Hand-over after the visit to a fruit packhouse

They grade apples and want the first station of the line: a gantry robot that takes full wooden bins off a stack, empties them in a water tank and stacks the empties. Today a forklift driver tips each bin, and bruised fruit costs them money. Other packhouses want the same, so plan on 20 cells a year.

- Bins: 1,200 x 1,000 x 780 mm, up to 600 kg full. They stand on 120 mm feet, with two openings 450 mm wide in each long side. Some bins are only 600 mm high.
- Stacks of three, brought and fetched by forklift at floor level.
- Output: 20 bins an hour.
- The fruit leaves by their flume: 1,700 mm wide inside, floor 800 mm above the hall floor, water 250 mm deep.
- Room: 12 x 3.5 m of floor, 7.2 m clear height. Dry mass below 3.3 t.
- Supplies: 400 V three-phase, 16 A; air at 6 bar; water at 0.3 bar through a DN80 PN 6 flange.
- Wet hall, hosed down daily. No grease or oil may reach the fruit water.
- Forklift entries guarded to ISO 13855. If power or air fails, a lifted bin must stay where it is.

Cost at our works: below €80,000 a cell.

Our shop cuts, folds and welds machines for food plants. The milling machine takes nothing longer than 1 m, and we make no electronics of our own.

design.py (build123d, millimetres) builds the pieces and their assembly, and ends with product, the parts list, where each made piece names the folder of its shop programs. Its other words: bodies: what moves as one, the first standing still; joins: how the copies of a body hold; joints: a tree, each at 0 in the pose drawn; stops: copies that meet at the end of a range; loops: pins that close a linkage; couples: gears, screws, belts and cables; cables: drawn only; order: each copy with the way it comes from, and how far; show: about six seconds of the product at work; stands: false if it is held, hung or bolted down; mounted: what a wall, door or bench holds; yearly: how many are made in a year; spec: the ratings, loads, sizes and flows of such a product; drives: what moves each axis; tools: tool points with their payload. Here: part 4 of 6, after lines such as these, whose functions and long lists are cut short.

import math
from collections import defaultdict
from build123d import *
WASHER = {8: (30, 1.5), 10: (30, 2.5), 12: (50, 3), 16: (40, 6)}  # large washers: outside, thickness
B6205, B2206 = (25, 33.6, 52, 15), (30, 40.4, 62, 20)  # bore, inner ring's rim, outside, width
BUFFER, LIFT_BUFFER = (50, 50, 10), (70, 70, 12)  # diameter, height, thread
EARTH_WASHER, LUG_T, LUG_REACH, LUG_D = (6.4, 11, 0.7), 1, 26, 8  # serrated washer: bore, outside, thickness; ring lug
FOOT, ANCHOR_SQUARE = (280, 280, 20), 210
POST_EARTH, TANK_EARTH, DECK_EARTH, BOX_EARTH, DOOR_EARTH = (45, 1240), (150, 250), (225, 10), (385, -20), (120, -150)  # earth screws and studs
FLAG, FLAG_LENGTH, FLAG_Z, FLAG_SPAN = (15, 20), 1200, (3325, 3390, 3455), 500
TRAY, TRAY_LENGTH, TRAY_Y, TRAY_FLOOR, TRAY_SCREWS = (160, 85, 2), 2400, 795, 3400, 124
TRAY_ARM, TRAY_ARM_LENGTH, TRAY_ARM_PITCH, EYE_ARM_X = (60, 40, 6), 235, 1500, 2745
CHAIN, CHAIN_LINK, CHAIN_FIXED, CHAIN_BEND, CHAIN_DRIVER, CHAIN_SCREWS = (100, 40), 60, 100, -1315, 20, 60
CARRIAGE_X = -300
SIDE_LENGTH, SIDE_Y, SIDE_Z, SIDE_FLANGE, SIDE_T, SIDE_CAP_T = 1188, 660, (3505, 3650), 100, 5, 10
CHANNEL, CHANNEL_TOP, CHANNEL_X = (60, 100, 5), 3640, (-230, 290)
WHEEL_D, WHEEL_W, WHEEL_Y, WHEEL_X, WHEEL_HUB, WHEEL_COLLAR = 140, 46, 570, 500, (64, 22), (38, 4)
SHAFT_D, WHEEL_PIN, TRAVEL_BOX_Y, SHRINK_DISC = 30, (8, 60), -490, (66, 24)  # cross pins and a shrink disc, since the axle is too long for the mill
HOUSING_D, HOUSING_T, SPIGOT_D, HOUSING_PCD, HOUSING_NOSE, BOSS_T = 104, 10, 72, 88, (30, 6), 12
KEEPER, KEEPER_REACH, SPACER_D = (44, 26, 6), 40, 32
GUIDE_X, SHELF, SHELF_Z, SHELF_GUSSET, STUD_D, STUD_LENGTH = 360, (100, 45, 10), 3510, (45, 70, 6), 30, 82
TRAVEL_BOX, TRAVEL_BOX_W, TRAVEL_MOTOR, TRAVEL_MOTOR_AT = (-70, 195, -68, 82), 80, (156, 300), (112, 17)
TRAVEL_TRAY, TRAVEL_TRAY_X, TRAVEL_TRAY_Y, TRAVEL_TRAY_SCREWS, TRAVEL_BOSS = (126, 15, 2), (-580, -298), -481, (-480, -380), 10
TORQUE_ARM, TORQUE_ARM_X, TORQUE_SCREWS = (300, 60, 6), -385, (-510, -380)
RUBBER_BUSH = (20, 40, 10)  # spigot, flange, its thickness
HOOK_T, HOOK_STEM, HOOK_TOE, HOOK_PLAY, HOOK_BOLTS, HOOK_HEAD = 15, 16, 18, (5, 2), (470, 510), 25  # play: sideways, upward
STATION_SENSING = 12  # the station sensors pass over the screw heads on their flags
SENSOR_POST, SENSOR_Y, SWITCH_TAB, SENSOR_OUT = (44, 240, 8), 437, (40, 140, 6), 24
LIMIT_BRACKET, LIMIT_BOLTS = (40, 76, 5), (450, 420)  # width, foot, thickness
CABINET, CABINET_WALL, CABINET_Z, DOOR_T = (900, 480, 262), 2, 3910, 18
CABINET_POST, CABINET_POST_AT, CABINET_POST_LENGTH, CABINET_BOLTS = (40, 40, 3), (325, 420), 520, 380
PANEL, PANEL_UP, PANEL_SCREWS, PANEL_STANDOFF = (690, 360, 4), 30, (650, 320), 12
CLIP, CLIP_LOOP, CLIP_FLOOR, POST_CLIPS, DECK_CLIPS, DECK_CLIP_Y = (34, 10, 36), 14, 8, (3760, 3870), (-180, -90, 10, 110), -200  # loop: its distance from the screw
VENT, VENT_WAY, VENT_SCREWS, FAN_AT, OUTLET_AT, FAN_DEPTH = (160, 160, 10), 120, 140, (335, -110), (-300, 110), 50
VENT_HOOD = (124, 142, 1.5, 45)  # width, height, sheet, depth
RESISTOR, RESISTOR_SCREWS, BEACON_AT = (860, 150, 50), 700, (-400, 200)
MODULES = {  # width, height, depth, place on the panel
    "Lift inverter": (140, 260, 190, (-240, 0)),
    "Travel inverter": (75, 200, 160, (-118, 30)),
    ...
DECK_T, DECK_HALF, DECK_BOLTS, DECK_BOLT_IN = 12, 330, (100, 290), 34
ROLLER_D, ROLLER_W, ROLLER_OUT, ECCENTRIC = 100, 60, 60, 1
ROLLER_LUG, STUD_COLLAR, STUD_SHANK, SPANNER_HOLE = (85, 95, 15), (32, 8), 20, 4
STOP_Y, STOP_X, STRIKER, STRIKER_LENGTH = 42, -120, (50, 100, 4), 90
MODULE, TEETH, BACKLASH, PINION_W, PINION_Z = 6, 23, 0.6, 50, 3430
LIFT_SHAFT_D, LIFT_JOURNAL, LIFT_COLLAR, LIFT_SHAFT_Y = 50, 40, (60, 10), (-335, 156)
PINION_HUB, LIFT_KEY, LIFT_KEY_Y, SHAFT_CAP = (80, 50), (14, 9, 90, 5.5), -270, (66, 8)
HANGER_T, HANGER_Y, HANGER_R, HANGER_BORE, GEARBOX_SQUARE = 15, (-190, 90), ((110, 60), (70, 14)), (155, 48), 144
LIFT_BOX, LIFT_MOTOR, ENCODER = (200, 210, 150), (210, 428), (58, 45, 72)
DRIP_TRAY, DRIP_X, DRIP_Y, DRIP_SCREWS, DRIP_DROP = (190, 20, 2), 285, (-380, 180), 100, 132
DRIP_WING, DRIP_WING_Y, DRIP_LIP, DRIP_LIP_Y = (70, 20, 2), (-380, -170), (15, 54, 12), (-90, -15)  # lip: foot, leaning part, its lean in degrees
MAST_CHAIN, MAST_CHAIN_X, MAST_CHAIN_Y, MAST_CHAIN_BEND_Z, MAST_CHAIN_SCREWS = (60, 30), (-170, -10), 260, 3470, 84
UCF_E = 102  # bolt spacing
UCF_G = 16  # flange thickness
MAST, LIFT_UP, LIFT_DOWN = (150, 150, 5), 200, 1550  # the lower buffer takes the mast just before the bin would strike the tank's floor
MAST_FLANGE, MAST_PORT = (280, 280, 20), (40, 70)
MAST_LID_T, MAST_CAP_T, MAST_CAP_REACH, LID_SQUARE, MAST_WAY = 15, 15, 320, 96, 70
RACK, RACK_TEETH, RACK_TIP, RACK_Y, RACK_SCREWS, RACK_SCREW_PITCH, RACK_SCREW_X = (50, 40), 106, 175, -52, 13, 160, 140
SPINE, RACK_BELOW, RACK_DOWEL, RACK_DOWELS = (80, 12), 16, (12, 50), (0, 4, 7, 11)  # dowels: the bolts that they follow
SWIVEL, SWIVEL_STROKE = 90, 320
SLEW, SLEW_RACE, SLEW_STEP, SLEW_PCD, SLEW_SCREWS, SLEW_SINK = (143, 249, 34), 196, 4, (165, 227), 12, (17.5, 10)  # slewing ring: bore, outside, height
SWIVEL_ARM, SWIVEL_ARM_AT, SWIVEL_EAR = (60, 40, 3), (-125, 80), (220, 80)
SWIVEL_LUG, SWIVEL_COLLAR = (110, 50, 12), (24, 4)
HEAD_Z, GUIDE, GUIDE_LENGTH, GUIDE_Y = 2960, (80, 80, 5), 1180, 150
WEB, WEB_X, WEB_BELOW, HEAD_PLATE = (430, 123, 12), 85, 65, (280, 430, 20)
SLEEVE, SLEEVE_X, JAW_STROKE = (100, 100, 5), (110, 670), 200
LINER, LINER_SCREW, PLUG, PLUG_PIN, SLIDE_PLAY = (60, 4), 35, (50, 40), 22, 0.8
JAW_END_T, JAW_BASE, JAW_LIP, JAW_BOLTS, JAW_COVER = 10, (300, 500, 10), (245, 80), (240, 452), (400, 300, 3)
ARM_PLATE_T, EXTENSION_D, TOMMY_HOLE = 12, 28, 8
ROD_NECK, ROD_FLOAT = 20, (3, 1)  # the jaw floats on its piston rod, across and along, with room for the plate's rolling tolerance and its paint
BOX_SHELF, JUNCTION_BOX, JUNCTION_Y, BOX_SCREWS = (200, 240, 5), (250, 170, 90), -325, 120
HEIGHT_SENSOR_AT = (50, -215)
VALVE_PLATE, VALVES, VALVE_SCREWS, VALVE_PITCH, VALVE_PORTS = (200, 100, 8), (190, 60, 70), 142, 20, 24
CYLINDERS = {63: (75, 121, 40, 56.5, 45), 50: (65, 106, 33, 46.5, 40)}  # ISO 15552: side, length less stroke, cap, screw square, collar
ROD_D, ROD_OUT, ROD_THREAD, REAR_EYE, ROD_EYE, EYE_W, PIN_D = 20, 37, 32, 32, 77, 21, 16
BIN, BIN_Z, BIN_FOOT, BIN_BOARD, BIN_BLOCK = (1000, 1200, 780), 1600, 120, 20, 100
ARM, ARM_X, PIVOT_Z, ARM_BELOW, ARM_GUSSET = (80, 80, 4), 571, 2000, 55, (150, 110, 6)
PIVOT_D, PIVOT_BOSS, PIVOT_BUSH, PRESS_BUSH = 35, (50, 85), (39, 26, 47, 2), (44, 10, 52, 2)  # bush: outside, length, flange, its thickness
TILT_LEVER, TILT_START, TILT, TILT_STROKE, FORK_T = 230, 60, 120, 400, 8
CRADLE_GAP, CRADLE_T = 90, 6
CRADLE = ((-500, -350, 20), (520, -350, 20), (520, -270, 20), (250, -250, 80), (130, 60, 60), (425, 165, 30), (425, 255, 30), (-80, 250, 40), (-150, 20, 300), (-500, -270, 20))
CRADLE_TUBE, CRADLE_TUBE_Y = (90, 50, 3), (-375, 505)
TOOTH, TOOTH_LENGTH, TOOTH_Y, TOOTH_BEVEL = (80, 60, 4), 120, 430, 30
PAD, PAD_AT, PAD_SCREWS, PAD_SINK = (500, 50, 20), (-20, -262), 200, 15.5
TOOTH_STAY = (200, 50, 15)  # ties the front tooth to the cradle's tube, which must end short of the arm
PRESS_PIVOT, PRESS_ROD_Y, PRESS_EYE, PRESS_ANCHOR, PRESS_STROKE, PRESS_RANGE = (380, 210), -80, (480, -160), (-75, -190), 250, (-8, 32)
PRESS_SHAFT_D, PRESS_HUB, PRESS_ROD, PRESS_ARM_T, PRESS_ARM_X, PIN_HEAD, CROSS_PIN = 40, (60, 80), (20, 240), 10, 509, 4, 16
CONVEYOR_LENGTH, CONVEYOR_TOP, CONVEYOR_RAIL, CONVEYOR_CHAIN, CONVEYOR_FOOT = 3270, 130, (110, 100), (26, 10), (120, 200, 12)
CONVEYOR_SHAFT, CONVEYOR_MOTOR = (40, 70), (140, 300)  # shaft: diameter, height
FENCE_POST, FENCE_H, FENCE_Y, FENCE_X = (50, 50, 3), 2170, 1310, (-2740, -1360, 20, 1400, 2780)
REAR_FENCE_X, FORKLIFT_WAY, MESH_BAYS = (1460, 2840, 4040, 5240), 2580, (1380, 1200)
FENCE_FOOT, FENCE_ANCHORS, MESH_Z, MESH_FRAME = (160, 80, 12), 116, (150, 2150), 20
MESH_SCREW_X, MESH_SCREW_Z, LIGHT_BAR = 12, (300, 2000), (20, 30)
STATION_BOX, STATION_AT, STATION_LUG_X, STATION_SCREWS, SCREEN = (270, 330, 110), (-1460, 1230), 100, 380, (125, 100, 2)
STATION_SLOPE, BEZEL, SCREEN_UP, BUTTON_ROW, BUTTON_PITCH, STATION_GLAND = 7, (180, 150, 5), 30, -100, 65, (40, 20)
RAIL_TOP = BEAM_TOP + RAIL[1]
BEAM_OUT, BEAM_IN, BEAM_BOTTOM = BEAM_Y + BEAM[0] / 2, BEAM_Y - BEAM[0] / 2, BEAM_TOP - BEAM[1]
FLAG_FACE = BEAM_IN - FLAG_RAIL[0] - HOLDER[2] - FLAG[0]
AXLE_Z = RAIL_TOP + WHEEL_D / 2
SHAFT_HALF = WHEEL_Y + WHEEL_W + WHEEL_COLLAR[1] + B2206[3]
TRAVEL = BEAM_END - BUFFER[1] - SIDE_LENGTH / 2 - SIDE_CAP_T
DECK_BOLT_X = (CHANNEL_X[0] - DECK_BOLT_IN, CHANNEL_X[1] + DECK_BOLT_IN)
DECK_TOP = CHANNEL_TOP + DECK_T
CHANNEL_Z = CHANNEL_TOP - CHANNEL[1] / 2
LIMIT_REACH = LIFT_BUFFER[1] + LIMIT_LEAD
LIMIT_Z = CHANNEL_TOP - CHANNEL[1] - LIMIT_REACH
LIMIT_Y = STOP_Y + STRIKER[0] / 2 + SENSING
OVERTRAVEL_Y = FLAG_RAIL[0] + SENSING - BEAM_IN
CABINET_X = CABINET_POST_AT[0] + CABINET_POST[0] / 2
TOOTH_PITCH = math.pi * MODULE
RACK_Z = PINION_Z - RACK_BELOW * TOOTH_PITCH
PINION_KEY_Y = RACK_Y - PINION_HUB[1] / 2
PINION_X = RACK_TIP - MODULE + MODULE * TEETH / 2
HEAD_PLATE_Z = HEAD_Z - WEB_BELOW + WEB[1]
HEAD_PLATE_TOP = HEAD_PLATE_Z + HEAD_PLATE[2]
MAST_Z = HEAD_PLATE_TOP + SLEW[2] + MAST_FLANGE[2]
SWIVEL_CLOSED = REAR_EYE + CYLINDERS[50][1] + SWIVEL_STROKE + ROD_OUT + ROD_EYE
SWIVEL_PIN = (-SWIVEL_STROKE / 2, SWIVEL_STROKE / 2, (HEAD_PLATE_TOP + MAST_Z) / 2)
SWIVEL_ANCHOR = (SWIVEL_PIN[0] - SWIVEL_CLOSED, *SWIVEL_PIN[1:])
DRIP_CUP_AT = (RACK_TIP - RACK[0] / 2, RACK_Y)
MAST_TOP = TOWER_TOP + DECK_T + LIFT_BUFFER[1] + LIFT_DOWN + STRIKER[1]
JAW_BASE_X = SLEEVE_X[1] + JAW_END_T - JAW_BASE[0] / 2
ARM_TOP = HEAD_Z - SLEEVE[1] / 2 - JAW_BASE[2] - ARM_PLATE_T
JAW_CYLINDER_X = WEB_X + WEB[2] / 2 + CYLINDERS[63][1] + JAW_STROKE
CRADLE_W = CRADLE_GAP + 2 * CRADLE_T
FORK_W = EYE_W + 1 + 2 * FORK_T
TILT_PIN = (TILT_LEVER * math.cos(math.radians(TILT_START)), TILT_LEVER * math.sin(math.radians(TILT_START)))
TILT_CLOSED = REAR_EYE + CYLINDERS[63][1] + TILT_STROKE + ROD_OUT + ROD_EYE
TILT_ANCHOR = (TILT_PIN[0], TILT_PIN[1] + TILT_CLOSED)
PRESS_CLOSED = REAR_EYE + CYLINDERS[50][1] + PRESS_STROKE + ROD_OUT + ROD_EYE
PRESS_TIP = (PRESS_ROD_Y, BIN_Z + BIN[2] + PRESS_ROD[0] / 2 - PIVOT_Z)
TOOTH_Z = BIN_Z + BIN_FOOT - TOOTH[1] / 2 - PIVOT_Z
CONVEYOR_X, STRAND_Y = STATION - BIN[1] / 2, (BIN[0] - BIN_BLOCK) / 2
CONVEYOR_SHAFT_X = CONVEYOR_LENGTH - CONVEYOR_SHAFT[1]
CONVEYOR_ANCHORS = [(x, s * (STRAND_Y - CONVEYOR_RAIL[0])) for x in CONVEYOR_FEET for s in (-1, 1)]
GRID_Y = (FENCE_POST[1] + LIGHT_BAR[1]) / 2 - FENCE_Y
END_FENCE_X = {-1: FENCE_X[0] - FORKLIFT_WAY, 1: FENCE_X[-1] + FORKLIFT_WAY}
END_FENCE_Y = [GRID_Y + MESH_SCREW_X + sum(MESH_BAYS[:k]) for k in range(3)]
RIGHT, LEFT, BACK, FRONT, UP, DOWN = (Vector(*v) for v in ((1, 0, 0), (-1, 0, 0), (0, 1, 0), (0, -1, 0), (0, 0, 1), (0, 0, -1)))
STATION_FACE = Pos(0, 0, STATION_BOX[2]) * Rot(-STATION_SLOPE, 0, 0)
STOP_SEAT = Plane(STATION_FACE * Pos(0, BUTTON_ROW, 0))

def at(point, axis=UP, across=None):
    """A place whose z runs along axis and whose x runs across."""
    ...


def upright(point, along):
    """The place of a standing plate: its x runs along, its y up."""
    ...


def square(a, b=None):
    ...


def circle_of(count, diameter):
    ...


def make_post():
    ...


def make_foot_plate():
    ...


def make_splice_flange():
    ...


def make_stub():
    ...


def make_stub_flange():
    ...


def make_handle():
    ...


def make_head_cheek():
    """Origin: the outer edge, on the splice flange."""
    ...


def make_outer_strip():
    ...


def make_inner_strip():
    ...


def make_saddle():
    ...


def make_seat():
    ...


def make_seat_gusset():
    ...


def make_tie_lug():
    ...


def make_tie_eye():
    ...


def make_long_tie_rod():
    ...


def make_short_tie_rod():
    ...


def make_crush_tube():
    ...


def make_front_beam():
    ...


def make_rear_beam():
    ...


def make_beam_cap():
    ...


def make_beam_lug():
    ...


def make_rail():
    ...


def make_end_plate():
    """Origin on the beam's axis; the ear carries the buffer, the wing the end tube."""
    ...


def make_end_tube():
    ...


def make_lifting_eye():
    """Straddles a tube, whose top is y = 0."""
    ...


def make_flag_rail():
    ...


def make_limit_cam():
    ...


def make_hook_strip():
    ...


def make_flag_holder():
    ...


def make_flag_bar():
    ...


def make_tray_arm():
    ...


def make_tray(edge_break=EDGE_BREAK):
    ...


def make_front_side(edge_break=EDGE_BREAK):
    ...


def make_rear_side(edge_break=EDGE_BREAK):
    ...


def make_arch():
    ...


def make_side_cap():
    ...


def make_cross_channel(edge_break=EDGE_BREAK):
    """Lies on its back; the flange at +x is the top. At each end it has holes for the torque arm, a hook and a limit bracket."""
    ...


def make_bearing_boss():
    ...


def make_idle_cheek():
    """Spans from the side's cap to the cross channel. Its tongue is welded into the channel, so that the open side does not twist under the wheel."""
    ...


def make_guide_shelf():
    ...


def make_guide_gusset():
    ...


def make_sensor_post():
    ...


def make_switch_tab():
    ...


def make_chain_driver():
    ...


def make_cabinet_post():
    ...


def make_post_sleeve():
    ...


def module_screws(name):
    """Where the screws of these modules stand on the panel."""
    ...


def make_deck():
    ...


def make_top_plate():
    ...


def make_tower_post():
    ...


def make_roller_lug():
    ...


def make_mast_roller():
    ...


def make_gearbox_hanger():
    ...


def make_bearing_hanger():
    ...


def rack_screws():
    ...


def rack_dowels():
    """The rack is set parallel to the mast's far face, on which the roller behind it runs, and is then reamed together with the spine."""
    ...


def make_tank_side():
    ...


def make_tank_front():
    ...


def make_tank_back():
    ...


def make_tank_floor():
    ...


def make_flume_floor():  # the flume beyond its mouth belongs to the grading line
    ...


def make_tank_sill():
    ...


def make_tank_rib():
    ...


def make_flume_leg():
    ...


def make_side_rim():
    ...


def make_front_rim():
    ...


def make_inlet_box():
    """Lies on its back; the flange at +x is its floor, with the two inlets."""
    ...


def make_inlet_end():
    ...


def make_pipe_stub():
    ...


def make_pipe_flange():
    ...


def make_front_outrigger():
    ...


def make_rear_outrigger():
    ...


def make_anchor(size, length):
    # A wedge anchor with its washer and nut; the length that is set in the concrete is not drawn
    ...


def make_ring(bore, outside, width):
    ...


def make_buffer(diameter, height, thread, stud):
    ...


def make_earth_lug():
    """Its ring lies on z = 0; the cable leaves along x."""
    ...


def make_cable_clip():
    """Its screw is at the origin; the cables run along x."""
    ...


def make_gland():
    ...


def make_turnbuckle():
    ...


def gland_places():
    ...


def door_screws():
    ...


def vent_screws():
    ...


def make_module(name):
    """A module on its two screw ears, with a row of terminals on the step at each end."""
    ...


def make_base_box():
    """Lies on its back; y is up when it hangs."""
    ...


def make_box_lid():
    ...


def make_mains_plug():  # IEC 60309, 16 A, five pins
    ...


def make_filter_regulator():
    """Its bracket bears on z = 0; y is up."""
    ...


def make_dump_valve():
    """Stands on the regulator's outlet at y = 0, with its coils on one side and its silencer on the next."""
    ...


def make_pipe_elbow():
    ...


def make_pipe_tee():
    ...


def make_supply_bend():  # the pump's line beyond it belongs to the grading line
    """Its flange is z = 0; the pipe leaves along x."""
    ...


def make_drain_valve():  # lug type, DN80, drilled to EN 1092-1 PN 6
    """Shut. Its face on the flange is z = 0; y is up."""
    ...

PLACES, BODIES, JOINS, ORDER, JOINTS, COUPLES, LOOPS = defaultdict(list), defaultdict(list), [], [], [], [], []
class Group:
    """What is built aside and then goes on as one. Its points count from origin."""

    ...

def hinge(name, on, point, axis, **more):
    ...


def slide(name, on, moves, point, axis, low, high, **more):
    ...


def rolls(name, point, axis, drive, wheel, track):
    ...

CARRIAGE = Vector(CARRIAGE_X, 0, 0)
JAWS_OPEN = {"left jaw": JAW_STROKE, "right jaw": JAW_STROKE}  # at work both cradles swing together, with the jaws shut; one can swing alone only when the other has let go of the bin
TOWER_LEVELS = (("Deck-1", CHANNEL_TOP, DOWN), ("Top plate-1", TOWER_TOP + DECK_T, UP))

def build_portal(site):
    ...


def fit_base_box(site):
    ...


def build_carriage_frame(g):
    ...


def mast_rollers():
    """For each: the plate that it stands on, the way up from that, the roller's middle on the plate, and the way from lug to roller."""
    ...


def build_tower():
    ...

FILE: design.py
def fit_mast_rollers(carriage):
    for n, (_, rise, middle, axis) in enumerate(mast_rollers(), 1):
        g, name = Group("mast roller", "carriage", CARRIAGE), f"mast roller {n}"
        centre = middle + rise * (ROLLER_OUT - ECCENTRIC)
        near, far = centre - axis * (ROLLER_W / 2), centre + axis * (ROLLER_W / 2)
        roller = g.put("Mast roller", at(near, axis), body=name)
        rings = [g.bearing(6205, at(near, axis), "carriage", name, axis * -30)]
        g.put("Roller spacer", at(near + axis * B6205[3], axis), axis * 60)
        rings.append(g.bearing(6205, at(far, -axis), "carriage", name, axis * 30))
        lug = near - axis * STUD_COLLAR[1]
        g.put("Roller stud", at(lug, axis, rise), axis * -80)
        JOINS.extend([outer, roller, "press"] for _, outer in rings)
        g.keep(8, far, axis)
        carriage.add(g, axis * 40, rise * 220)
        carriage.nuts(16, -axis, [lug + rise * ECCENTRIC - axis * ROLLER_LUG[2]])
        hinge(name, "carriage", CARRIAGE + centre, axis)

def build_mast():
    g = Group("mast", "mast", CARRIAGE)
    flange = g.put("Mast flange", at((0, 0, MAST_Z - MAST_FLANGE[2] / 2)))
    tube = g.put("Mast", at((0, 0, MAST_Z)), UP * 50, weld=[flange])
    g.put("Mast lid", at((0, 0, MAST_TOP - MAST_LID_T / 2)), UP * 50, weld=[tube])
    g.put("Drip cup", at((*DRIP_CUP_AT, MAST_Z)), UP * 50, weld=[flange])
    arm = g.put("Swivel arm", at((*SWIVEL_ARM_AT, MAST_Z + SWIVEL_ARM[1] / 2), LEFT), UP * 50, weld=[flange])
    g.put("Swivel lug", at((*SWIVEL_ANCHOR[:2], MAST_Z - SWIVEL_LUG[2] / 2), UP, FRONT), DOWN * 50, weld=[arm])
    g.put("Spine", at(((MAST[0] + SPINE[0]) / 2, RACK_Y + (RACK[1] + SPINE[1]) / 2, RACK_Z)), RIGHT * 100, weld=[tube])
    g.put("Striker", at((-MAST[0] / 2, STOP_Y, CHANNEL_TOP - LIFT_BUFFER[1] - LIFT_UP - STRIKER[1] / 2), LEFT), LEFT * 100, weld=[tube])
    g.put("Grommet", at((0, MAST[1] / 2, MAST_Z + MAST_PORT[1]), BACK), BACK * 100, press=[tube])
    rack = g.put("Rack", at((RACK_TIP - MODULE, RACK_Y, RACK_Z), BACK, UP), FRONT * 120)
    g.screws("Bolt M10x50", FRONT, [(RACK_SCREW_X, RACK_Y - RACK[1] / 2, RACK_Z + z) for z in rack_screws()])
    for z in rack_dowels():
        g.put("Rack dowel", at((RACK_SCREW_X, RACK_Y - RACK[1] / 2, RACK_Z + z), BACK), FRONT * 80, press=[rack])
    return g


def fit_lift(g):
    """The mast comes up through the tower; the pinion then slides into mesh, and the gearmotor onto its shaft."""
    axis = Vector(PINION_X, 0, PINION_Z)
    for _, z, rise in TOWER_LEVELS:
        face = Vector(STOP_X, LIMIT_Y, z) + rise * LIMIT_REACH
        g.put("Lift buffer", at((STOP_X, STOP_Y, z), rise), rise * 200)
        g.put("Sensor", at(face, FRONT), BACK * 45, rise * 130)
        g.put("Sensor nut", at(face + BACK * (SENSOR_OUT + SWITCH_TAB[2]), BACK), BACK * 45, rise * 130)
    g.add(build_mast(), DOWN * 3100)
    cap = Group("mast cap", "mast", CARRIAGE)
    plate = cap.put("Mast cap", at((0, 0, MAST_TOP + MAST_CAP_T / 2)))
    cap.put("Striker", at((-MAST[0] / 2 - 1, STOP_Y, MAST_TOP - STRIKER[1] / 2), LEFT), DOWN * 50, weld=[plate])
    g.add(cap, UP * 150)
    g.body = "mast"
    g.screws("Bolt M12x35", UP, [(u, v, MAST_TOP + MAST_CAP_T) for u, v in square(LID_SQUARE)])
    g.body = "carriage"
    seat = axis + BACK * (HANGER_Y[1] + HANGER_T)
    place = at(seat, BACK, LEFT)
    g.put_unit([("UCF housing", place), ("UCF outer ring", place), ("UCF inner ring", place, "pinion")], BACK * 30, DOWN * 300)
    g.screws("Bolt M14x35", BACK, [seat + Vector(u, UCF_G, v) for u, v in square(UCF_E)])
    shaft = Group("pinion shaft", "pinion", CARRIAGE + axis)
    shaft.put("Lift shaft", at((0, 0, 0), BACK, LEFT))
    shaft.put("Lift key", at((LIFT_KEY[3] - LIFT_SHAFT_D / 2, PINION_KEY_Y, 0), LEFT), LEFT * 30)
    shaft.put("Pinion", at((0, RACK_Y - PINION_W / 2, 0), BACK, LEFT), FRONT * 330)
    shaft.put("Pinion spacer", at((0, HANGER_Y[0], 0), BACK), FRONT * 270)
    shaft.put("Lift key", at((LIFT_KEY[3] - LIFT_SHAFT_D / 2, LIFT_KEY_Y, 0), LEFT), LEFT * 80)
    g.add(shaft, FRONT * 500, DOWN * 300)
    flange, end = axis + BACK * HANGER_Y[0], axis + BACK * (HANGER_Y[0] - LIFT_BOX[2])
    g.put_unit([("Lift gearmotor", at(flange)), ("Lift output", at(end, BACK, LEFT), "pinion")], FRONT * 160, DOWN * 400)
    g.screws("Bolt M14x35", BACK, [flange + Vector(u, HANGER_T, v) for u, v in square(GEARBOX_SQUARE)])
    g.body = "pinion"
    g.put("Shaft cap", at(end + FRONT * (SHAFT_CAP[1] / 2), BACK), FRONT * 400)
    g.screws("Bolt M16x40", FRONT, [end + FRONT * SHAFT_CAP[1]])
    g.body = "carriage"
    cowl = flange + Vector(-LIFT_BOX[0] / 2 - LIFT_MOTOR[1], -LIFT_BOX[2] / 2 - 10, 0)
    g.put("Encoder", at(cowl, LEFT), LEFT * 400)
    g.screws("Cap screw M4x12", LEFT, [cowl + Vector(-3, s * ENCODER[2] / 2, 0) for s in (-1, 1)])
    tray, low = Group("drip tray", "carriage", CARRIAGE), PINION_Z - DRIP_DROP - DRIP_TRAY[2]
    pan = tray.put("Drip tray", at((DRIP_X, 0, low), BACK, LEFT))
    for y, out in zip(DRIP_Y, (FRONT, BACK)):
        tray.put("Drip tray end", upright(Vector(DRIP_X, y, low) + out * (DRIP_TRAY[2] / 2), RIGHT), out * 50, weld=[pan])
    beside = DRIP_X - (DRIP_TRAY[0] + DRIP_WING[0]) / 2
    wing = tray.put("Drip wing", at((beside, DRIP_WING_Y[0], low), BACK, LEFT), LEFT * 50, weld=[pan])
    for y, out in zip(DRIP_WING_Y, (FRONT, BACK)):
        tray.put("Drip wing end", upright(Vector(beside, y, low) + out * (DRIP_WING[2] / 2), RIGHT), out * 50, weld=[wing])
    tray.put("Drip lip", at((DRIP_X, DRIP_LIP_Y[0], low), BACK, LEFT), UP * 100, weld=[pan])
    g.add(tray, DOWN * 60, RIGHT * 200)
    g.screws("Cap screw M8x20", DOWN, [(PINION_X, flange.Y + (s * DRIP_SCREWS - LIFT_BOX[2]) / 2, low) for s in (-1, 1)])
    hinge("pinion", "carriage", CARRIAGE + axis, BACK)
    COUPLES.append({"follows": "pinion", "drive": "lift", "ratio": round(360 / (TOOTH_PITCH * TEETH), 5), "between": ["Pinion-1", "Rack-1"]})


def fit_travel_tray(g):
    """It hangs from the travel gearbox and runs just above the hook strip."""
    tray, low = Group("drip tray", "carriage", CARRIAGE), AXLE_Z + TRAVEL_BOX[2] - TRAVEL_BOSS - TRAVEL_TRAY[2]
    pan = tray.put("Travel drip tray", at((TRAVEL_TRAY_X[0], TRAVEL_TRAY_Y, low), RIGHT))
    for x, out in zip(TRAVEL_TRAY_X, (LEFT, RIGHT)):
        tray.put("Travel tray end", upright(Vector(x, TRAVEL_TRAY_Y, low) + out * (TRAVEL_TRAY[2] / 2), BACK), out * 50, weld=[pan])
    g.add(tray, DOWN * 200)
    g.screws("Cap screw M6x16", DOWN, [(x, TRAVEL_BOX_Y, low) for x in TRAVEL_TRAY_SCREWS])


def fit_wheels(g):
    axle = Group("drive axle", "drive axle", CARRIAGE + Vector(-WHEEL_X, 0, AXLE_Z))
    shaft, outer_rings = axle.put("Drive axle", at((0, 0, 0), BACK, UP)), {}
    _, output = axle.put_unit([("Travel gearmotor", at((0, TRAVEL_BOX_Y, 0)), "carriage"), ("Travel output", at((0, TRAVEL_BOX_Y - TRAVEL_BOX_W / 2, 0), BACK, UP))], FRONT * 500)
    JOINS.append([output, shaft, "press"])  # it slides on; tightening the shrink disc makes the press
    cowl = Vector(TRAVEL_MOTOR_AT[0], TRAVEL_BOX_Y + TRAVEL_BOX_W / 2 + TRAVEL_MOTOR[1], TRAVEL_MOTOR_AT[1])
    axle.body = "carriage"
    axle.put("Encoder", at(cowl, BACK), BACK * 60)
    axle.screws("Cap screw M4x12", BACK, [cowl + Vector(s * ENCODER[2] / 2, 3, 0) for s in (-1, 1)])
    axle.body = "drive axle"
    for sy in (-1, 1):
        wheel = axle.put("Drive wheel", at((0, sy * WHEEL_Y, 0), BACK * sy, UP), BACK * (sy * 100))
        axle.put("Wheel pin", at((0, sy * (WHEEL_Y - WHEEL_HUB[1] / 2), -WHEEL_PIN[1] / 2)), DOWN * 110, press=[wheel])
        inner, outer_rings[sy] = axle.bearing(2206, at((0, sy * SHAFT_HALF, 0), BACK * -sy), "drive axle", "carriage", BACK * (sy * 40))
        JOINS.append([inner, shaft, "press"])
    seat, (_, _, rubber), t = Vector(DECK_BOLT_X[0], TRAVEL_BOX_Y, CHANNEL_TOP), RUBBER_BUSH, TORQUE_ARM[2]
    g.put("Rubber bush", at(seat + UP * rubber, DOWN), UP * 200)
    g.put("Torque arm", at((TORQUE_ARM_X, TRAVEL_BOX_Y, CHANNEL_TOP + rubber + t / 2)), UP * 200)
    g.put("Rubber bush", at(seat + UP * (rubber + t)), UP * 200)
    g.put("Washer M12", at(seat + UP * (2 * rubber + t)), UP * 200)
    grip = 2 * rubber + t + WASHER[12][1]
    g.screws("Bolt M12x55", UP, [seat + UP * grip], grip + CHANNEL[2], [LEFT * 80, DOWN * 300])
    g.add(axle, DOWN * 500)
    rolls("drive axle", axle.origin, BACK, "travel", "Drive wheel-1", "Rail-1")
    g.screws("Bolt M10x25", UP, [(x, TRAVEL_BOX_Y, CHANNEL_TOP + rubber + t) for x in TORQUE_SCREWS])
    fit_travel_tray(g)
    for sy, rail in ((-1, "Rail-1"), (1, "Rail-2")):
        out, web, name = BACK * sy, Vector(-WHEEL_X, sy * SIDE_Y, AXLE_Z), f"idle wheel {(sy + 3) // 2}"
        g.put("Bearing housing", at(web, out), out * 100, glue=[outer_rings[sy]])  # removable bearing compound: the ring sets where it finds its place, free of thrust
        g.screws("Cap screw M6x25", out, [web + out * HOUSING_T + Vector(u, 0, v) for u, v in circle_of(6, HOUSING_PCD)])

        hub = Vector(WHEEL_X, sy * WHEEL_Y, AXLE_Z)
        idler = Group("idle wheel", "carriage", CARRIAGE)
        wheel = idler.put("Idle wheel", at(hub, out), body=name)
        for point, way in ((hub, out), (hub + out * WHEEL_W, -out)):
            JOINS.append([idler.bearing(6205, at(point, way), "carriage", name, way * -30)[1], wheel, "press"])
        g.add(idler, DOWN * 160)
        g.put("Inner spacer", at(hub, -out), DOWN * 160)
        g.put("Outer spacer", at(hub + out * WHEEL_W, out), DOWN * 160)
        pin, face = Group("idle axle", "carriage", CARRIAGE), Vector(WHEEL_X, sy * SIDE_Y, AXLE_Z)
        keeper = pin.put("Axle keeper", at(face + out * (KEEPER[2] / 2), out, UP))
        pin.put("Idle axle", at(face + out * (KEEPER[2] + 3), -out), out * 120, weld=[keeper])
        g.add(pin, out * 160)
        g.screws("Bolt M8x25", out, [face + out * KEEPER[2] + UP * KEEPER_REACH], KEEPER[2] + SIDE_T, [LEFT * 100, DOWN * 300])
        rolls(name, CARRIAGE + hub, BACK, "travel", wheel, rail)

        for x in (-GUIDE_X, GUIDE_X):
            guide, top = Group("side roller", "carriage", CARRIAGE), Vector(x, sy * (BEAM_OUT + B6205[2] / 2), SHELF_Z)
            foot = top + DOWN * (STUD_LENGTH + B6205[3])
            stud = guide.put("Side stud", at(top))
            inner, _ = guide.bearing(6205, at(foot, UP, -out), "carriage", guide.name, DOWN * 30)
            JOINS.append([inner, stud, "press"])
            guide.keep(8, foot, DOWN)
            g.add(guide, DOWN * 40, out * 100)
            g.nuts(12, UP, [top + UP * SHELF[2]])
            hinge(guide.name, "carriage", CARRIAGE + foot, UP)
    g.put_all("Sensor", [at((DECK_BOLT_X[0], FLAG_FACE - STATION_SENSING, z), BACK) for z in FLAG_Z], BACK * 75, DOWN * 200)
    g.put_all("Sensor nut", [at((DECK_BOLT_X[0], SENSOR_Y + SENSOR_POST[2] / 2, z), BACK) for z in FLAG_Z], BACK * 45, DOWN * 200)


def fit_overtravel(carriage):
    under, t = CHANNEL_TOP - CHANNEL[1], LIMIT_BRACKET[2]
    for x, out in zip(DECK_BOLT_X, (LEFT, RIGHT)):
        g = Group("overtravel sensor", "carriage", CARRIAGE)
        g.put("Limit bracket", upright((x, OVERTRAVEL_Y + SENSOR_OUT, under), BACK))
        g.put("Sensor", at((x, OVERTRAVEL_Y, LIMIT_Z), FRONT), FRONT * 80)
        g.put("Sensor nut", at((x, OVERTRAVEL_Y + SENSOR_OUT + t, LIMIT_Z), BACK), BACK * 80)
        carriage.add(g, DOWN * 300)
        carriage.screws("Bolt M8x25", DOWN, [(x, -y, under - t) for y in LIMIT_BOLTS], t + CHANNEL[2], [BACK * 420, out * 80, UP * 100] if x < 0 else [out * 150])


def fit_hooks(site):
    """They go on once the carriage stands on its rails."""
    for x, inward in zip(CHANNEL_X, (RIGHT, LEFT)):
        web = CARRIAGE + Vector(x, 0, CHANNEL_Z)
        for out in (FRONT, BACK):
            site.put("Hook", upright(web + inward * (HOOK_T / 2), out), inward * 110, out * -20, UP * 400)
            site.screws("Bolt M12x40", inward, [web + inward * HOOK_T + out * y for y in HOOK_BOLTS], HOOK_T + CHANNEL[2], [out * -480, inward * -80, DOWN * 400])


def cabinet_point(u, v, deep):
    return Vector(CABINET_X + deep, u, CABINET_Z + v)


def fit_cabinet(carriage):
    g, face = Group("cabinet", "carriage", CARRIAGE), CABINET_WALL + PANEL_STANDOFF + PANEL[2]
    g.put("Enclosure", at(cabinet_point(0, 0, 0), RIGHT))
    g.put_all("Gland", [at(cabinet_point(u, v, 0), LEFT) for u, v in gland_places()], LEFT * 40)
    g.put("Braking resistor", at(cabinet_point(0, CABINET[1] / 2, RESISTOR[1] / 2), UP, BACK), UP * 60)
    g.screws("Cap screw M6x10", DOWN, [cabinet_point(s * RESISTOR_SCREWS / 2, CABINET[1] / 2 - CABINET_WALL, RESISTOR[1] / 2) for s in (-1, 1)], then=[DOWN * 50, RIGHT * 250])
    g.put("Gland", at(cabinet_point(0, CABINET[1] / 2 - CABINET_WALL, RESISTOR[1] / 2), DOWN), DOWN * 50, RIGHT * 250)
    roof = cabinet_point(BEACON_AT[0], CABINET[1] / 2, BEACON_AT[1])
    g.put_unit([("Beacon", at(roof)), ("Red lamp", at(roof + UP * 190)), ("Blue lamp", at(roof + UP * 245))], UP * 80)
    carriage.add(g, RIGHT * 300)
    for s in (-1, 1):
        bolts = [cabinet_point(s * CABINET_POST_AT[1], k * CABINET_BOLTS / 2, -CABINET_POST[0]) for k in (-1, 1)]
        carriage.screws("Bolt M8x55", LEFT, bolts, CABINET_POST[0] + CABINET_WALL, [Vector(50, -s * 50, 0), RIGHT * 250])
    gear = Group("switchgear", "carriage", CARRIAGE)
    gear.put("Panel", at(cabinet_point(0, PANEL_UP, face - PANEL[2] / 2), RIGHT))
    for name, (_, _, _, *places) in MODULES.items():
        gear.put_all(name, [at(cabinet_point(u, v + PANEL_UP, face), RIGHT) for u, v in places], RIGHT * 200)
    gear.screws("Cap screw M4x8", RIGHT, [cabinet_point(u, v + PANEL_UP, face + 3) for name in MODULES for u, v in module_screws(name)])
    carriage.add(gear, RIGHT * 300)
    carriage.screws("Cap screw M8x12", RIGHT, [cabinet_point(u, v + PANEL_UP, face) for u, v in square(*PANEL_SCREWS)])
    carriage.put("Door", at(cabinet_point(0, 0, CABINET[2]), RIGHT), RIGHT * 50)
    for piece, (u, v) in (("Filter fan", FAN_AT), ("Outlet filter", OUTLET_AT)):
        carriage.put(piece, at(cabinet_point(u, v, CABINET[2] + DOOR_T), RIGHT), RIGHT * 80)
        carriage.put("Vent hood", at(cabinet_point(u, v, CABINET[2] + DOOR_T + VENT[2]), RIGHT), RIGHT * 80)
    carriage.screws("Cap screw M4x16", RIGHT, [cabinet_point(u, v, CABINET[2] + DOOR_T + VENT[2] + VENT_HOOD[2]) for u, v in vent_screws()])
    carriage.screws("Cap screw M6x25", RIGHT, [cabinet_point(u, v, CABINET[2] + DOOR_T) for u, v in door_screws()])


def fit_clips(g):
    """They lead the motor cables down the front cabinet post and across the deck."""
    post_seats = [Vector(CABINET_X - CABINET_POST[0], -CABINET_POST_AT[1], z) for z in POST_CLIPS]
    for seats, way, along in ((post_seats, LEFT, UP), ([Vector(x, DECK_CLIP_Y, DECK_TOP) for x in DECK_CLIPS], UP, RIGHT)):
        g.put_all("Cable clip", [at(p, way, along) for p in seats], way * 200)
        g.screws("Cap screw M4x8", way, [p + way * 3 for p in seats])


def fit_swivel_pin(g, eye, way):
    """The pin stands on its lug and points along way; returns its free end."""
    seat = Vector(eye) - way * (SWIVEL_COLLAR[1] + (EYE_W + 1) / 2)
    g.put("Swivel pin", at(seat, way), way * 50)
    g.nuts(12, -way, [seat - way * SWIVEL_LUG[2]], 20, [LEFT * 100])
    return Vector(eye) + way * ((EYE_W + 1) / 2)


def fit_swivel_cylinder(g):
    """It hangs from the mast's arm; the gripper's pin enters its rod eye as the gripper comes up."""
    g.body = "mast"
    end = fit_swivel_pin(g, SWIVEL_ANCHOR, DOWN)
    fit_cylinder(g, "swivel", "Swivel", "mast", "swivel", Vector(SWIVEL_ANCHOR), Vector(SWIVEL_PIN), SWIVEL_CLOSED, DOWN * 100, axis=UP)
    g.keep(8, end, DOWN)


def build_carriage():
    g = Group("carriage", "carriage", CARRIAGE)
    build_carriage_frame(g)
    g.add(build_tower(), LEFT * 60, UP * 900)
    for x, out in zip(DECK_BOLT_X, (LEFT, RIGHT)):
        g.screws("Bolt M12x35", UP, [(x, s * y, DECK_TOP) for y in DECK_BOLTS for s in (-1, 1)], DECK_T + CHANNEL[2], [out * 80, DOWN * 300])
    g.earth((*DECK_EARTH, DECK_TOP), UP, FRONT)
    fit_mast_rollers(g)
    fit_wheels(g)
    fit_lift(g)
    fit_overtravel(g)
    fit_cabinet(g)
    fit_clips(g)
    g.put_unit([("Mast chain", at((0, MAST_CHAIN_Y, 0))), ("Mast chain run", at((0, MAST_CHAIN_Y, 0)), "mast")], BACK * 150)
    for x, z, g.body in zip(MAST_CHAIN_X, (CHANNEL_TOP, MAST_TOP), ("carriage", "mast")):
        g.screws("Cap screw M6x16", DOWN, [(x, MAST_CHAIN_Y + s * MAST_CHAIN_SCREWS / 2, z - 6) for s in (-1, 1)])
    fit_swivel_cylinder(g)
    return g


def build_jaw(s, jaw):
    g, out = Group("jaw", jaw, CARRIAGE), RIGHT * s
    end = g.put("Jaw end", upright((s * (SLEEVE_X[1] + JAW_END_T / 2), 0, HEAD_Z), BACK))
    sleeves = [g.put("Sleeve", at((s * SLEEVE_X[0], k * GUIDE_Y, HEAD_Z), out, BACK * k), out * -50, weld=[end]) for k in (-1, 1)]
    g.put("Jaw base", at((s * JAW_BASE_X, 0, HEAD_Z - (SLEEVE[1] + JAW_BASE[2]) / 2), UP, out), DOWN * 50, weld=[end, *sleeves])
    g.put("Jaw cover", at((s * (SLEEVE_X[1] - JAW_COVER[0] / 2), 0, HEAD_Z + (SLEEVE[1] + JAW_COVER[2]) / 2)), UP * 50, weld=sleeves)
    return g


def fit_cylinder(g, name, kind, on, worked, anchor, pin, closed, *moves, axis=RIGHT):
    """A cylinder that swings between two pins: barrel and rod are bodies of their own."""
    way = (pin - anchor).normalized()
    front = anchor + way * (closed - ROD_OUT - ROD_EYE)
    out = (pin - anchor).length - closed
    stroke = {"Tilt": TILT_STROKE, "Hold-down": PRESS_STROKE, "Swivel": SWIVEL_STROKE}[kind]
    parts = g.put_unit([(f"{kind} cylinder", at(front, way, -axis), f"{name} barrel"), (f"{kind} piston", at(front + way * out, way, -axis), f"{name} rod")], *moves)
    hinge(f"{name} barrel", on, CARRIAGE + anchor, axis)
    slide(f"{name} rod", f"{name} barrel", f"{name} rod", CARRIAGE + front, way, -round(out, 2), round(stroke - out, 2))
    LOOPS.append({"between": [f"{name} rod", worked], "at": list(CARRIAGE + pin), "axis": list(axis)})
    return parts


def build_arm(s, side):
    """An arm with its cradle and hold-down. Pins go in from the bin's side."""
    out, jaw, tilt, press = RIGHT * s, f"{side} jaw", f"{side} tilt", f"{side} hold-down"

    def spot(yz, aside=0):
        return Vector(s * (ARM_X + aside), yz[0], PIVOT_Z + yz[1])

    def pin(g, piece, yz, width, size=8):
        g.put(piece, at(spot(yz, -width / 2), out), out * -(width + 10))
        g.keep(size, spot(yz, width / 2), out, 25 if size == 12 else None)

    def spacers(g, yz, *moves):
        for k in (-1, 1):
            g.put("Eye spacer", at(spot(yz, k * (EYE_W / 2 + 0.25)), out * k), *moves)

    g = Group("arm", jaw, CARRIAGE)
    plate = g.put("Arm plate", at((s * JAW_BASE_X, 0, ARM_TOP + ARM_PLATE_T / 2), UP, out))
    tube = g.put("Arm", at(spot((0, -ARM_BELOW))), DOWN * 50, weld=[plate])
    boss = g.put("Pivot boss", at(spot((0, 0), -PIVOT_BOSS[1] / 2), out), out * 130, weld=[tube])
    g.put("Arm gusset", upright((s * (ARM_X - ARM[0] / 2), 0, ARM_TOP), -out), out * -160, weld=[plate, tube])
    for k in (-1, 1):
        g.put("Tilt lug", upright(spot(TILT_ANCHOR, k * (FORK_W - FORK_T) / 2), BACK), BACK * 250, weld=[plate, tube])
    for k in (-1, 1):
        g.put("Pivot bush", at(spot((0, 0), k * PIVOT_BOSS[1] / 2), out * k), out * (k * 160), press=[boss])

    cradle = Group("cradle", tilt, CARRIAGE)
    beam_copy = cradle.put("Cradle tube", at(spot((CRADLE_TUBE_Y[0], CRADLE[0][1] + 5 + CRADLE_TUBE[1] / 2)), BACK))
    plates = {k: cradle.put(piece, upright(spot((0, 0), k * (CRADLE_W - CRADLE_T) / 2), BACK), out * (k * 50), weld=[beam_copy]) for k, piece in ((-1, "Inner cradle plate"), (1, "Outer cradle plate"))}
    teeth = [cradle.put("Tooth", at(spot((y, TOOTH_Z), -CRADLE_W / 2), -out, UP.cross(out)), out * -130, weld=[plates[-1]]) for y in (-TOOTH_Y, TOOTH_Y)]
    stay = ((TOOTH[0] + TOOTH_STAY[0]) / 2 - TOOTH_Y, TOOTH_Z - (TOOTH[1] - TOOTH_STAY[1]) / 2)
    cradle.put("Tooth stay", at(spot(stay, -(CRADLE_W + TOOTH_STAY[2]) / 2), -out), out * -130, weld=[plates[-1], teeth[0]])
    cradle.put("Pad", at(spot(PAD_AT, -(CRADLE_W + PAD[2]) / 2), -out), out * -130)
    cradle.screws("Sunk screw M6x25", -out, [spot((PAD_AT[0] + k * PAD_SCREWS, PAD_AT[1]), 1.03 - CRADLE_W / 2 - PAD[2]) for k in (-1, 0, 1)])
    for k in (-1, 1):
        ring = cradle.put("Bush ring", at(spot(PRESS_PIVOT, k * CRADLE_W / 2), out * -k), out * (k * 130), weld=[plates[k]])
        cradle.put("Hold-down bush", at(spot(PRESS_PIVOT, k * CRADLE_W / 2), out * k), out * (k * 130), press=[ring])
    fit_cylinder(cradle, press, "Hold-down", tilt, press, spot(PRESS_ANCHOR), spot(PRESS_EYE), PRESS_CLOSED, BACK * 700)
    spacers(cradle, PRESS_ANCHOR, FRONT * 500)
    pin(cradle, "Long pin", PRESS_ANCHOR, CRADLE_W)

    crank, leg = Group("crank", press, CARRIAGE), (spot(PRESS_EYE) - spot(PRESS_PIVOT)).normalized()
    hub = crank.put("Hold-down hub", at(spot(PRESS_PIVOT, -PRESS_HUB[1] / 2), out))
    for k in (-1, 1):
        crank.put("Hold-down leg", at(spot(PRESS_PIVOT, k * (FORK_W - FORK_T) / 2), RIGHT, leg), out * (k * 50), weld=[hub])
    cradle.add(crank, BACK * 250)
    lever = Group("lever", press, CARRIAGE)
    arm = lever.put("Hold-down arm", at(spot(PRESS_PIVOT, PRESS_ARM_X - ARM_X), RIGHT, (spot(PRESS_TIP) - spot(PRESS_PIVOT)).normalized()))
    lever.put("Hold-down shaft", at(spot(PRESS_PIVOT, -CRADLE_W / 2 - PRESS_BUSH[3]), out), out * 30, weld=[arm])
    lever.put("Hold-down rod", at(spot(PRESS_TIP, PRESS_ARM_X - ARM_X + PRESS_ARM_T / 2 - 1), -out), out * -30, weld=[arm])
    cradle.add(lever, out * -240)
    cradle.body = press
    cradle.put("Cross pin", at(spot(PRESS_PIVOT) + FRONT * (PRESS_HUB[0] / 2), BACK), BACK * 200, press=[hub])
    cradle.keep(12, spot(PRESS_PIVOT, CRADLE_W / 2 + PRESS_BUSH[3] + 0.5), out, 25)
    cradle.put("Short pin", at(spot(PRESS_EYE, -FORK_W / 2), out), out * -200)
    cradle.keep(8, spot(PRESS_EYE, FORK_W / 2), out)

    g.add(cradle, DOWN * 350)
    g.body = tilt
    pin(g, "Pivot pin", (0, 0), CRADLE_W, 12)
    fit_cylinder(g, tilt, "Tilt", jaw, tilt, spot(TILT_ANCHOR), spot(TILT_PIN), TILT_CLOSED, BACK * 180, UP * 150, BACK * 300)
    spacers(g, TILT_PIN, BACK * 120, UP * 100, BACK * 350)
    pin(g, "Long pin", TILT_PIN, CRADLE_W)
    g.body = jaw
    pin(g, "Short pin", TILT_ANCHOR, FORK_W)
    hinge(tilt, jaw, CARRIAGE + spot((0, 0)), LEFT, range=[0, TILT], after=JAWS_OPEN)
    hinge(press, tilt, CARRIAGE + spot(PRESS_PIVOT), RIGHT, range=list(PRESS_RANGE), after=JAWS_OPEN)  # for bins 510 to 840 high; it stops on the rim, at 0 on this one
    return g


def build_gripper():
    g = Group("gripper", "swivel", CARRIAGE)
    top = g.put("Head plate", at((0, 0, HEAD_PLATE_Z + HEAD_PLATE[2] / 2)))
    webs = [g.put("Head web", upright((s * WEB_X, 0, HEAD_Z), BACK), DOWN * 140, weld=[top]) for s in (-1, 1)]
    for k in (-1, 1):
        g.put("Guide tube", at((0, k * GUIDE_Y, HEAD_Z), RIGHT), RIGHT * GUIDE_LENGTH, weld=webs)
    shelf = HEAD_Z - WEB_BELOW
    g.put("Box shelf", at((0, JUNCTION_Y + 25, shelf - BOX_SHELF[2] / 2)), DOWN * 50, weld=webs)
    g.put("Valve plate", upright((0, (WEB[0] + VALVE_PLATE[2]) / 2, HEAD_Z), RIGHT), BACK * 50, weld=webs)
    g.put("Swivel lug", at((*SWIVEL_PIN[:2], HEAD_PLATE_TOP + SWIVEL_LUG[2] / 2)), UP * 50, weld=[top])
    fit_swivel_pin(g, SWIVEL_PIN, UP)
    g.put_unit([("Slewing inner ring", at((0, 0, HEAD_PLATE_TOP))), ("Slewing outer ring", at((0, 0, HEAD_PLATE_TOP + SLEW_STEP)), "mast")], UP * 50)
    g.screws("Cap screw M10x35", UP, [(u, v, HEAD_PLATE_TOP + SLEW[2] - SLEW_STEP - SLEW_SINK[1]) for u, v in circle_of(SLEW_SCREWS, SLEW_PCD[0])])
    g.put("Height sensor", at((*HEIGHT_SENSOR_AT, shelf - SENSOR_OUT), DOWN), DOWN * 80)
    g.put("Sensor nut", at((*HEIGHT_SENSOR_AT, shelf - BOX_SHELF[2]), DOWN), DOWN * 40)
    for s, side in ((-1, "left"), (1, "right")):
        out, jaw = RIGHT * s, f"{side} jaw"
        place = at((s * JAW_CYLINDER_X, 0, HEAD_Z), out, BACK.cross(out))
        g.body = "swivel"
        g.put_unit([("Jaw cylinder", place), ("Jaw piston", place, jaw)], out * 520)
        g.screws("Bolt M8x25", -out, [(s * (WEB_X - WEB[2] / 2), u, HEAD_Z + v) for u, v in square(CYLINDERS[63][3])])
        g.put("Rod extension", at((s * (JAW_CYLINDER_X + ROD_OUT), 0, HEAD_Z), out), out * 160, body=jaw)
        for k in (-1, 1):
            g.put("Liner", at((s * SLEEVE_X[0], k * GUIDE_Y, HEAD_Z), out, BACK * k), out * 620, body=jaw)
            g.put("Slide plug", at((s * GUIDE_LENGTH / 2, k * GUIDE_Y, HEAD_Z), out, BACK * k), out * 160)
            g.put("Plug pin", at((s * (GUIDE_LENGTH / 2 - PLUG_PIN), k * (GUIDE_Y - GUIDE[0] / 2), HEAD_Z), BACK * k), BACK * (k * 350), press=[f"Guide tube-{(k + 3) // 2}"])
        g.add(build_jaw(s, jaw), out * 620)
        g.body = jaw
        neck = Vector(s * (SLEEVE_X[1] + JAW_END_T + ROD_FLOAT[1]), 0, HEAD_Z)
        g.put("Washer M16", at(neck, out), out * 40)
        g.nuts(16, out, [neck + out * WASHER[16][1]])
        for k in (-1, 1):
            g.keep(10, (s * (SLEEVE_X[0] + LINER_SCREW), k * (GUIDE_Y + SLEEVE[0] / 2), HEAD_Z), BACK * k, 10)
        if s > 0:
            g.put("Bin", at((0, 0, BIN_Z)), out * 1200, body="bin")
        g.add(build_arm(s, side), out * 600)
        g.screws("Bolt M12x40", DOWN, [(s * JAW_BASE_X + u, v, ARM_TOP) for u, v in square(*JAW_BOLTS)], JAW_BASE[2] + ARM_PLATE_T)
        slide(jaw, "swivel", jaw, CARRIAGE + Vector(s * SLEEVE_X[0], 0, HEAD_Z), out, 0, JAW_STROKE)
    g.body = "swivel"
    g.put("Junction box", at((0, JUNCTION_Y, shelf)), FRONT * 200)
    g.screws("Cap screw M6x16", DOWN, [(s * BOX_SCREWS / 2, JUNCTION_Y, shelf - BOX_SHELF[2]) for s in (-1, 1)])
    valves = Vector(0, WEB[0] / 2 + VALVE_PLATE[2], HEAD_Z)
    g.put("Valve island", at(valves, BACK, LEFT), BACK * 400)
    g.screws("Cap screw M6x40", BACK, [valves + Vector(s * VALVE_SCREWS / 2, 25, 0) for s in (-1, 1)])
    return g


def build_conveyors(site):
    """Full stacks come in on the left one, the empties leave on the right one."""
    for side, out in (("left", LEFT), ("right", RIGHT)):
        place, name = at(out * CONVEYOR_X, UP, out), f"{side} conveyor"
        axis = place * Pos(CONVEYOR_SHAFT_X, 0, CONVEYOR_SHAFT[1])
        chains = [("Conveyor chain", place * Pos(0, s * STRAND_Y, CONVEYOR_TOP)) for s in (-1, 1)]
        site.put_unit([("Conveyor frame", place), *chains, ("Conveyor gearmotor", axis), ("Conveyor shaft", axis * Rot(90, 0, 0), name)], UP * 300)
        site.put_all("Fence anchor", [place * Pos(x, y, CONVEYOR_FOOT[2]) for x, y in CONVEYOR_ANCHORS], UP * 200)
        hinge(name, "frame", axis.position, BACK)


def fence_runs():
    """For each: the places of its posts, and the way into the cell. The flume, which is not drawn beyond its mouth, closes the cell behind the left conveyor"""
    long = [([Vector(x, sy * FENCE_Y, 0) for x in row], BACK * -sy) for sy, row in ((-1, FENCE_X), (1, REAR_FENCE_X))]
    return long + [([Vector(x, y, 0) for y in END_FENCE_Y], RIGHT * -s) for s, x in END_FENCE_X.items()]


def light_bars():
    """A pair across each of the two forklift ways. For each: where it stands on the floor plan, and the way out of its post."""
    reach, bars = FENCE_POST[1] / 2, []
    for s, x in ((-1, FENCE_X[0]), (1, FENCE_X[-1])):
        bars += [(Vector(x + s * MESH_SCREW_X, reach - FENCE_Y, 0), BACK), (Vector(END_FENCE_X[s] - s * reach, GRID_Y, 0), RIGHT * -s)]
    return bars

def build_fence(site):
    reach = FENCE_POST[1] / 2
    for posts, inward in fence_runs():
        along = inward.cross(UP)
        for spot in posts:
            g, station = Group("fence post", "frame", spot), spot.X == STATION_AT[0] + STATION_LUG_X
            foot = g.put("Fence foot", at((0, 0, FENCE_FOOT[2] / 2), UP, inward))
            tube = g.put("Station post" if station else "Fence post", at((0, 0, FENCE_FOOT[2]), UP, along), UP * 50, weld=[foot])
            seats = [(along * (s * MESH_SCREW_X) + UP * z, inward) for s in (-1, 1) for z in MESH_SCREW_Z]
            for point, way in seats + [(UP * (STATION_AT[1] + s * STATION_SCREWS / 2), -inward) for s in (-1, 1) if station]:
                g.put("Rivet nut", at(point + way * reach, -way), way * 40, crimp=[tube])  # the collar that setting raises behind the wall is not drawn
            site.add(g, inward * -400)
            site.put_all("Fence anchor", [at(spot + inward * (s * FENCE_ANCHORS / 2) + UP * FENCE_FOOT[2]) for s in (-1, 1)], UP * 80)
        for a, b in zip(posts, posts[1:]):
            edge = (b - a).normalized() * MESH_SCREW_X
            site.put("Wide mesh panel" if (b - a).length > MESH_BAYS[1] + 1 else "Narrow mesh panel", at((a + b) / 2 + inward * reach, inward, -along), UP * 2200)
            site.screws("Cap screw M6x30", inward, [p + inward * (reach + MESH_FRAME) + UP * z for p in (a + edge, b - edge) for z in MESH_SCREW_Z])
    for foot, way in light_bars():
        site.put("Light bar", at(foot + UP * (sum(MESH_SCREW_Z) / 2), way, UP.cross(way)), way * 100)
        site.screws("Cap screw M6x40", way, [foot + way * LIGHT_BAR[1] + UP * z for z in MESH_SCREW_Z])
    back = Vector(STATION_AT[0], -FENCE_Y - reach, STATION_AT[1])
    place = at(back, FRONT)
    panel, stop = place * STATION_FACE * Pos(0, SCREEN_UP, 0), place * Location(STOP_SEAT)
    site.put_unit([("Operator station", place), ("Screen bezel", panel), ("Screen", panel * Pos(0, 0, BEZEL[2] - SCREEN[2]))], FRONT * 200)
    JOINS.extend([["Screen bezel-1", "Operator station-1", "glue"], ["Screen-1", "Screen bezel-1", "glue"]])
    site.put("Stop button", stop, Plane(stop).z_dir * 60)
    site.screws("Cap screw M6x16", FRONT, [back + Vector(STATION_LUG_X, -4, s * STATION_SCREWS / 2) for s in (-1, 1)])


def build_robot():
    site = Group("site", "frame")
    slide("travel", "frame", "carriage", (CARRIAGE_X, 0, RAIL_TOP), RIGHT, -TRAVEL - CARRIAGE_X, TRAVEL - CARRIAGE_X)
    slide("lift", "carriage", "mast", (CARRIAGE_X, 0, PINION_Z), UP, -LIFT_DOWN, LIFT_UP, after={"travel": -CARRIAGE_X})  # a stack's three bins are gripped at 90, -690 and -1470
    build_portal(site)
    fit_base_box(site)
    site.add(build_carriage(), UP * 700)
    site.body = "carriage"
    fit_hooks(site)
    site.add(build_gripper(), DOWN * 60, LEFT * 2500)
    site.body = "mast"
    ring, half = [(CARRIAGE_X + u, v, MAST_Z) for u, v in circle_of(SLEW_SCREWS, SLEW_PCD[1])], SLEW_SCREWS // 2 + 1
    for points, way in ((ring[:half], BACK), (ring[half:], FRONT)):
        site.screws("Bolt M10x40", UP, points, then=[way * 1500])
    site.body = "swivel"
    site.keep(8, CARRIAGE + Vector(SWIVEL_PIN) + UP * ((EYE_W + 1) / 2), UP)
    hinge("swivel", "mast", CARRIAGE + UP * HEAD_PLATE_TOP, DOWN, range=[0, SWIVEL])
    site.body = "frame"
    site.put_unit([("Travel chain", at((0, TRAY_Y, 0))), ("Travel chain run", at((0, TRAY_Y, 0)), "carriage")], UP * 90, BACK * 200)
    site.screws("Cap screw M8x20", UP, [(CHAIN_FIXED, TRAY_Y + s * CHAIN_SCREWS / 2, TRAY_FLOOR + 5) for s in (-1, 1)], 5 + TRAY[2])
    site.body = "carriage"
    site.screws("Cap screw M6x16", UP, [(CARRIAGE_X + CHAIN_DRIVER, TRAY_Y + s * CHAIN_SCREWS / 2, SIDE_Z[1] + TRAY_ARM[1] + 5) for s in (-1, 1)])
    site.body = "frame"
    # The bin only lies on the teeth of both cradles, and slides off them as the jaws open; it is given to the left one
    slide("bin", "left tilt", "bin", (CARRIAGE_X, 0, BIN_Z + BIN_FOOT), RIGHT, 0, 2 * JAW_STROKE, after=JAWS_OPEN, lifts_off=True)
    build_conveyors(site)
    build_fence(site)
    ORDER.extend(site.steps)


def copies(piece, shape):
    return [place * shape for place in PLACES[piece]]


build_robot()

if __name__ == "__main__":
    assembly = Compound(children=[
        *copies("Tank floor", make_tank_floor()),  # Tank floor
        *copies("Tank sill", make_tank_sill()),  # Tank sill
        *copies("Tank front", make_tank_front()),  # Tank front
        *copies("Tank back", make_tank_back()),  # Tank back
        *copies("Flume floor", make_flume_floor()),  # Flume floor
        *copies("Front rim", make_front_rim()),  # Front rim
        *copies("Inlet box", make_inlet_box()),  # Inlet box
        *copies("Flume leg", make_flume_leg()),  # Flume leg
        *copies("Inlet end", make_inlet_end()),  # Inlet end
        *copies("Tank side", make_tank_side()),  # Tank side
        *copies("Side rim", make_side_rim()),  # Side rim
        *copies("Tank rib", make_tank_rib()),  # Tank rib
        *copies("Front outrigger", make_front_outrigger()),  # Front outrigger
        *copies("Rear outrigger", make_rear_outrigger()),  # Rear outrigger
        *copies("Pipe stub", make_pipe_stub()),  # Pipe stub
        *copies("Pipe flange", make_pipe_flange()),  # Pipe flange
        *copies("Pipe elbow", make_pipe_elbow()),  # Pipe elbow
        *copies("Pipe tee", make_pipe_tee()),  # Pipe tee
        *copies("Supply bend", make_supply_bend()),  # Supply bend
        *copies("Drain valve", make_drain_valve()),  # Drain valve
        *copies("Foot plate", make_foot_plate()),  # Foot plate
        *copies("Post", make_post()),  # Post
        *copies("Splice flange", make_splice_flange()),  # Splice flange
        *copies("Stub", make_stub()),  # Stub
        *copies("Stub flange", make_stub_flange()),  # Stub flange
        *copies("Handle", make_handle()),  # Handle
        *copies("Post anchor", make_anchor(20, FOOT[2])),  # Post anchor
        *copies("Head cheek", make_head_cheek()),  # Head cheek
        *copies("Outer strip", make_outer_strip()),  # Outer strip
        *copies("Inner strip", make_inner_strip()),  # Inner strip
        *copies("Saddle", make_saddle()),  # Saddle
        *copies("Seat", make_seat()),  # Seat
        *copies("Seat gusset", make_seat_gusset()),  # Seat gusset
        *copies("Tie lug", make_tie_lug()),  # Tie lug
        *copies("Front beam", make_front_beam()),  # Front beam
        *copies("Beam cap", make_beam_cap()),  # Beam cap
        *copies("Beam lug", make_beam_lug()),  # Beam lug
        *copies("Crush tube", make_crush_tube()),  # Crush tube
        *copies("Hook strip", make_hook_strip()),  # Hook strip
        *copies("Limit cam", make_limit_cam()),  # Limit cam
        *copies("Rail", make_rail()),  # Rail
        *copies("Rear beam", make_rear_beam()),  # Rear beam
        *copies("Flag rail", make_flag_rail()),  # Flag rail
        *copies("Tray arm", make_tray_arm()),  # Tray arm
        *copies("Lifting eye", make_lifting_eye()),  # Lifting eye
        *copies("End tube", make_end_tube()),  # End tube
        *copies("End plate", make_end_plate()),  # End plate
        *copies("End buffer", make_buffer(*BUFFER, 35)),  # End buffer
        *copies("Tie eye", make_tie_eye()),  # Tie eye
        *copies("Short tie rod", make_short_tie_rod()),  # Short tie rod
        *copies("Turnbuckle", make_turnbuckle()),  # Turnbuckle
        *copies("Long tie rod", make_long_tie_rod()),  # Long tie rod
        *copies("Flag holder", make_flag_holder()),  # Flag holder
        *copies("Flag bar", make_flag_bar()),  # Flag bar
        *copies("Tray", make_tray()),  # Tray
        *copies("Base box", make_base_box()),  # Base box
        *copies("Main switch", make_module("Main switch")),  # Main switch
        *copies("Base terminals", make_module("Base terminals")),  # Base terminals
        *copies("Mains plug", make_mains_plug()),  # Mains plug
        *copies("Filter regulator", make_filter_regulator()),  # Filter regulator
        *copies("Dump valve", make_dump_valve()),  # Dump valve
        *copies("Cable clip", make_cable_clip()),  # Cable clip
        *copies("Gland", make_gland()),  # Gland
        *copies("Box lid", make_box_lid()),  # Box lid
        *copies("Serrated washer", make_ring(*EARTH_WASHER)),  # Serrated washer
        *copies("Earth lug", make_earth_lug()),  # Earth lug
        *copies("Front side", make_front_side()),  # Front side
        *copies("Cross channel", make_cross_channel()),  # Cross channel
        *copies("Rear side", make_rear_side()),  # Rear side
        *copies("Bearing boss", make_bearing_boss()),  # Bearing boss
        *copies("Side cap", make_side_cap()),  # Side cap
        *copies("Idle cheek", make_idle_cheek()),  # Idle cheek
        *copies("Guide shelf", make_guide_shelf()),  # Guide shelf
        *copies("Guide gusset", make_guide_gusset()),  # Guide gusset
        *copies("Arch", make_arch()),  # Arch
        *copies("Switch tab", make_switch_tab()),  # Switch tab
        *copies("Chain driver", make_chain_driver()),  # Chain driver
        *copies("Sensor post", make_sensor_post()),  # Sensor post
        *copies("Cabinet post", make_cabinet_post()),  # Cabinet post
        *copies("Post sleeve", make_post_sleeve()),  # Post sleeve
        *copies("Deck", make_deck()),  # Deck
        *copies("Tower post", make_tower_post()),  # Tower post
        *copies("Top plate", make_top_plate()),  # Top plate
        *copies("Roller lug", make_roller_lug()),  # Roller lug
        *copies("Gearbox hanger", make_gearbox_hanger()),  # Gearbox hanger
        *copies("Bearing hanger", make_bearing_hanger()),  # Bearing hanger
        *copies("Mast roller", make_mast_roller()),  # Mast roller
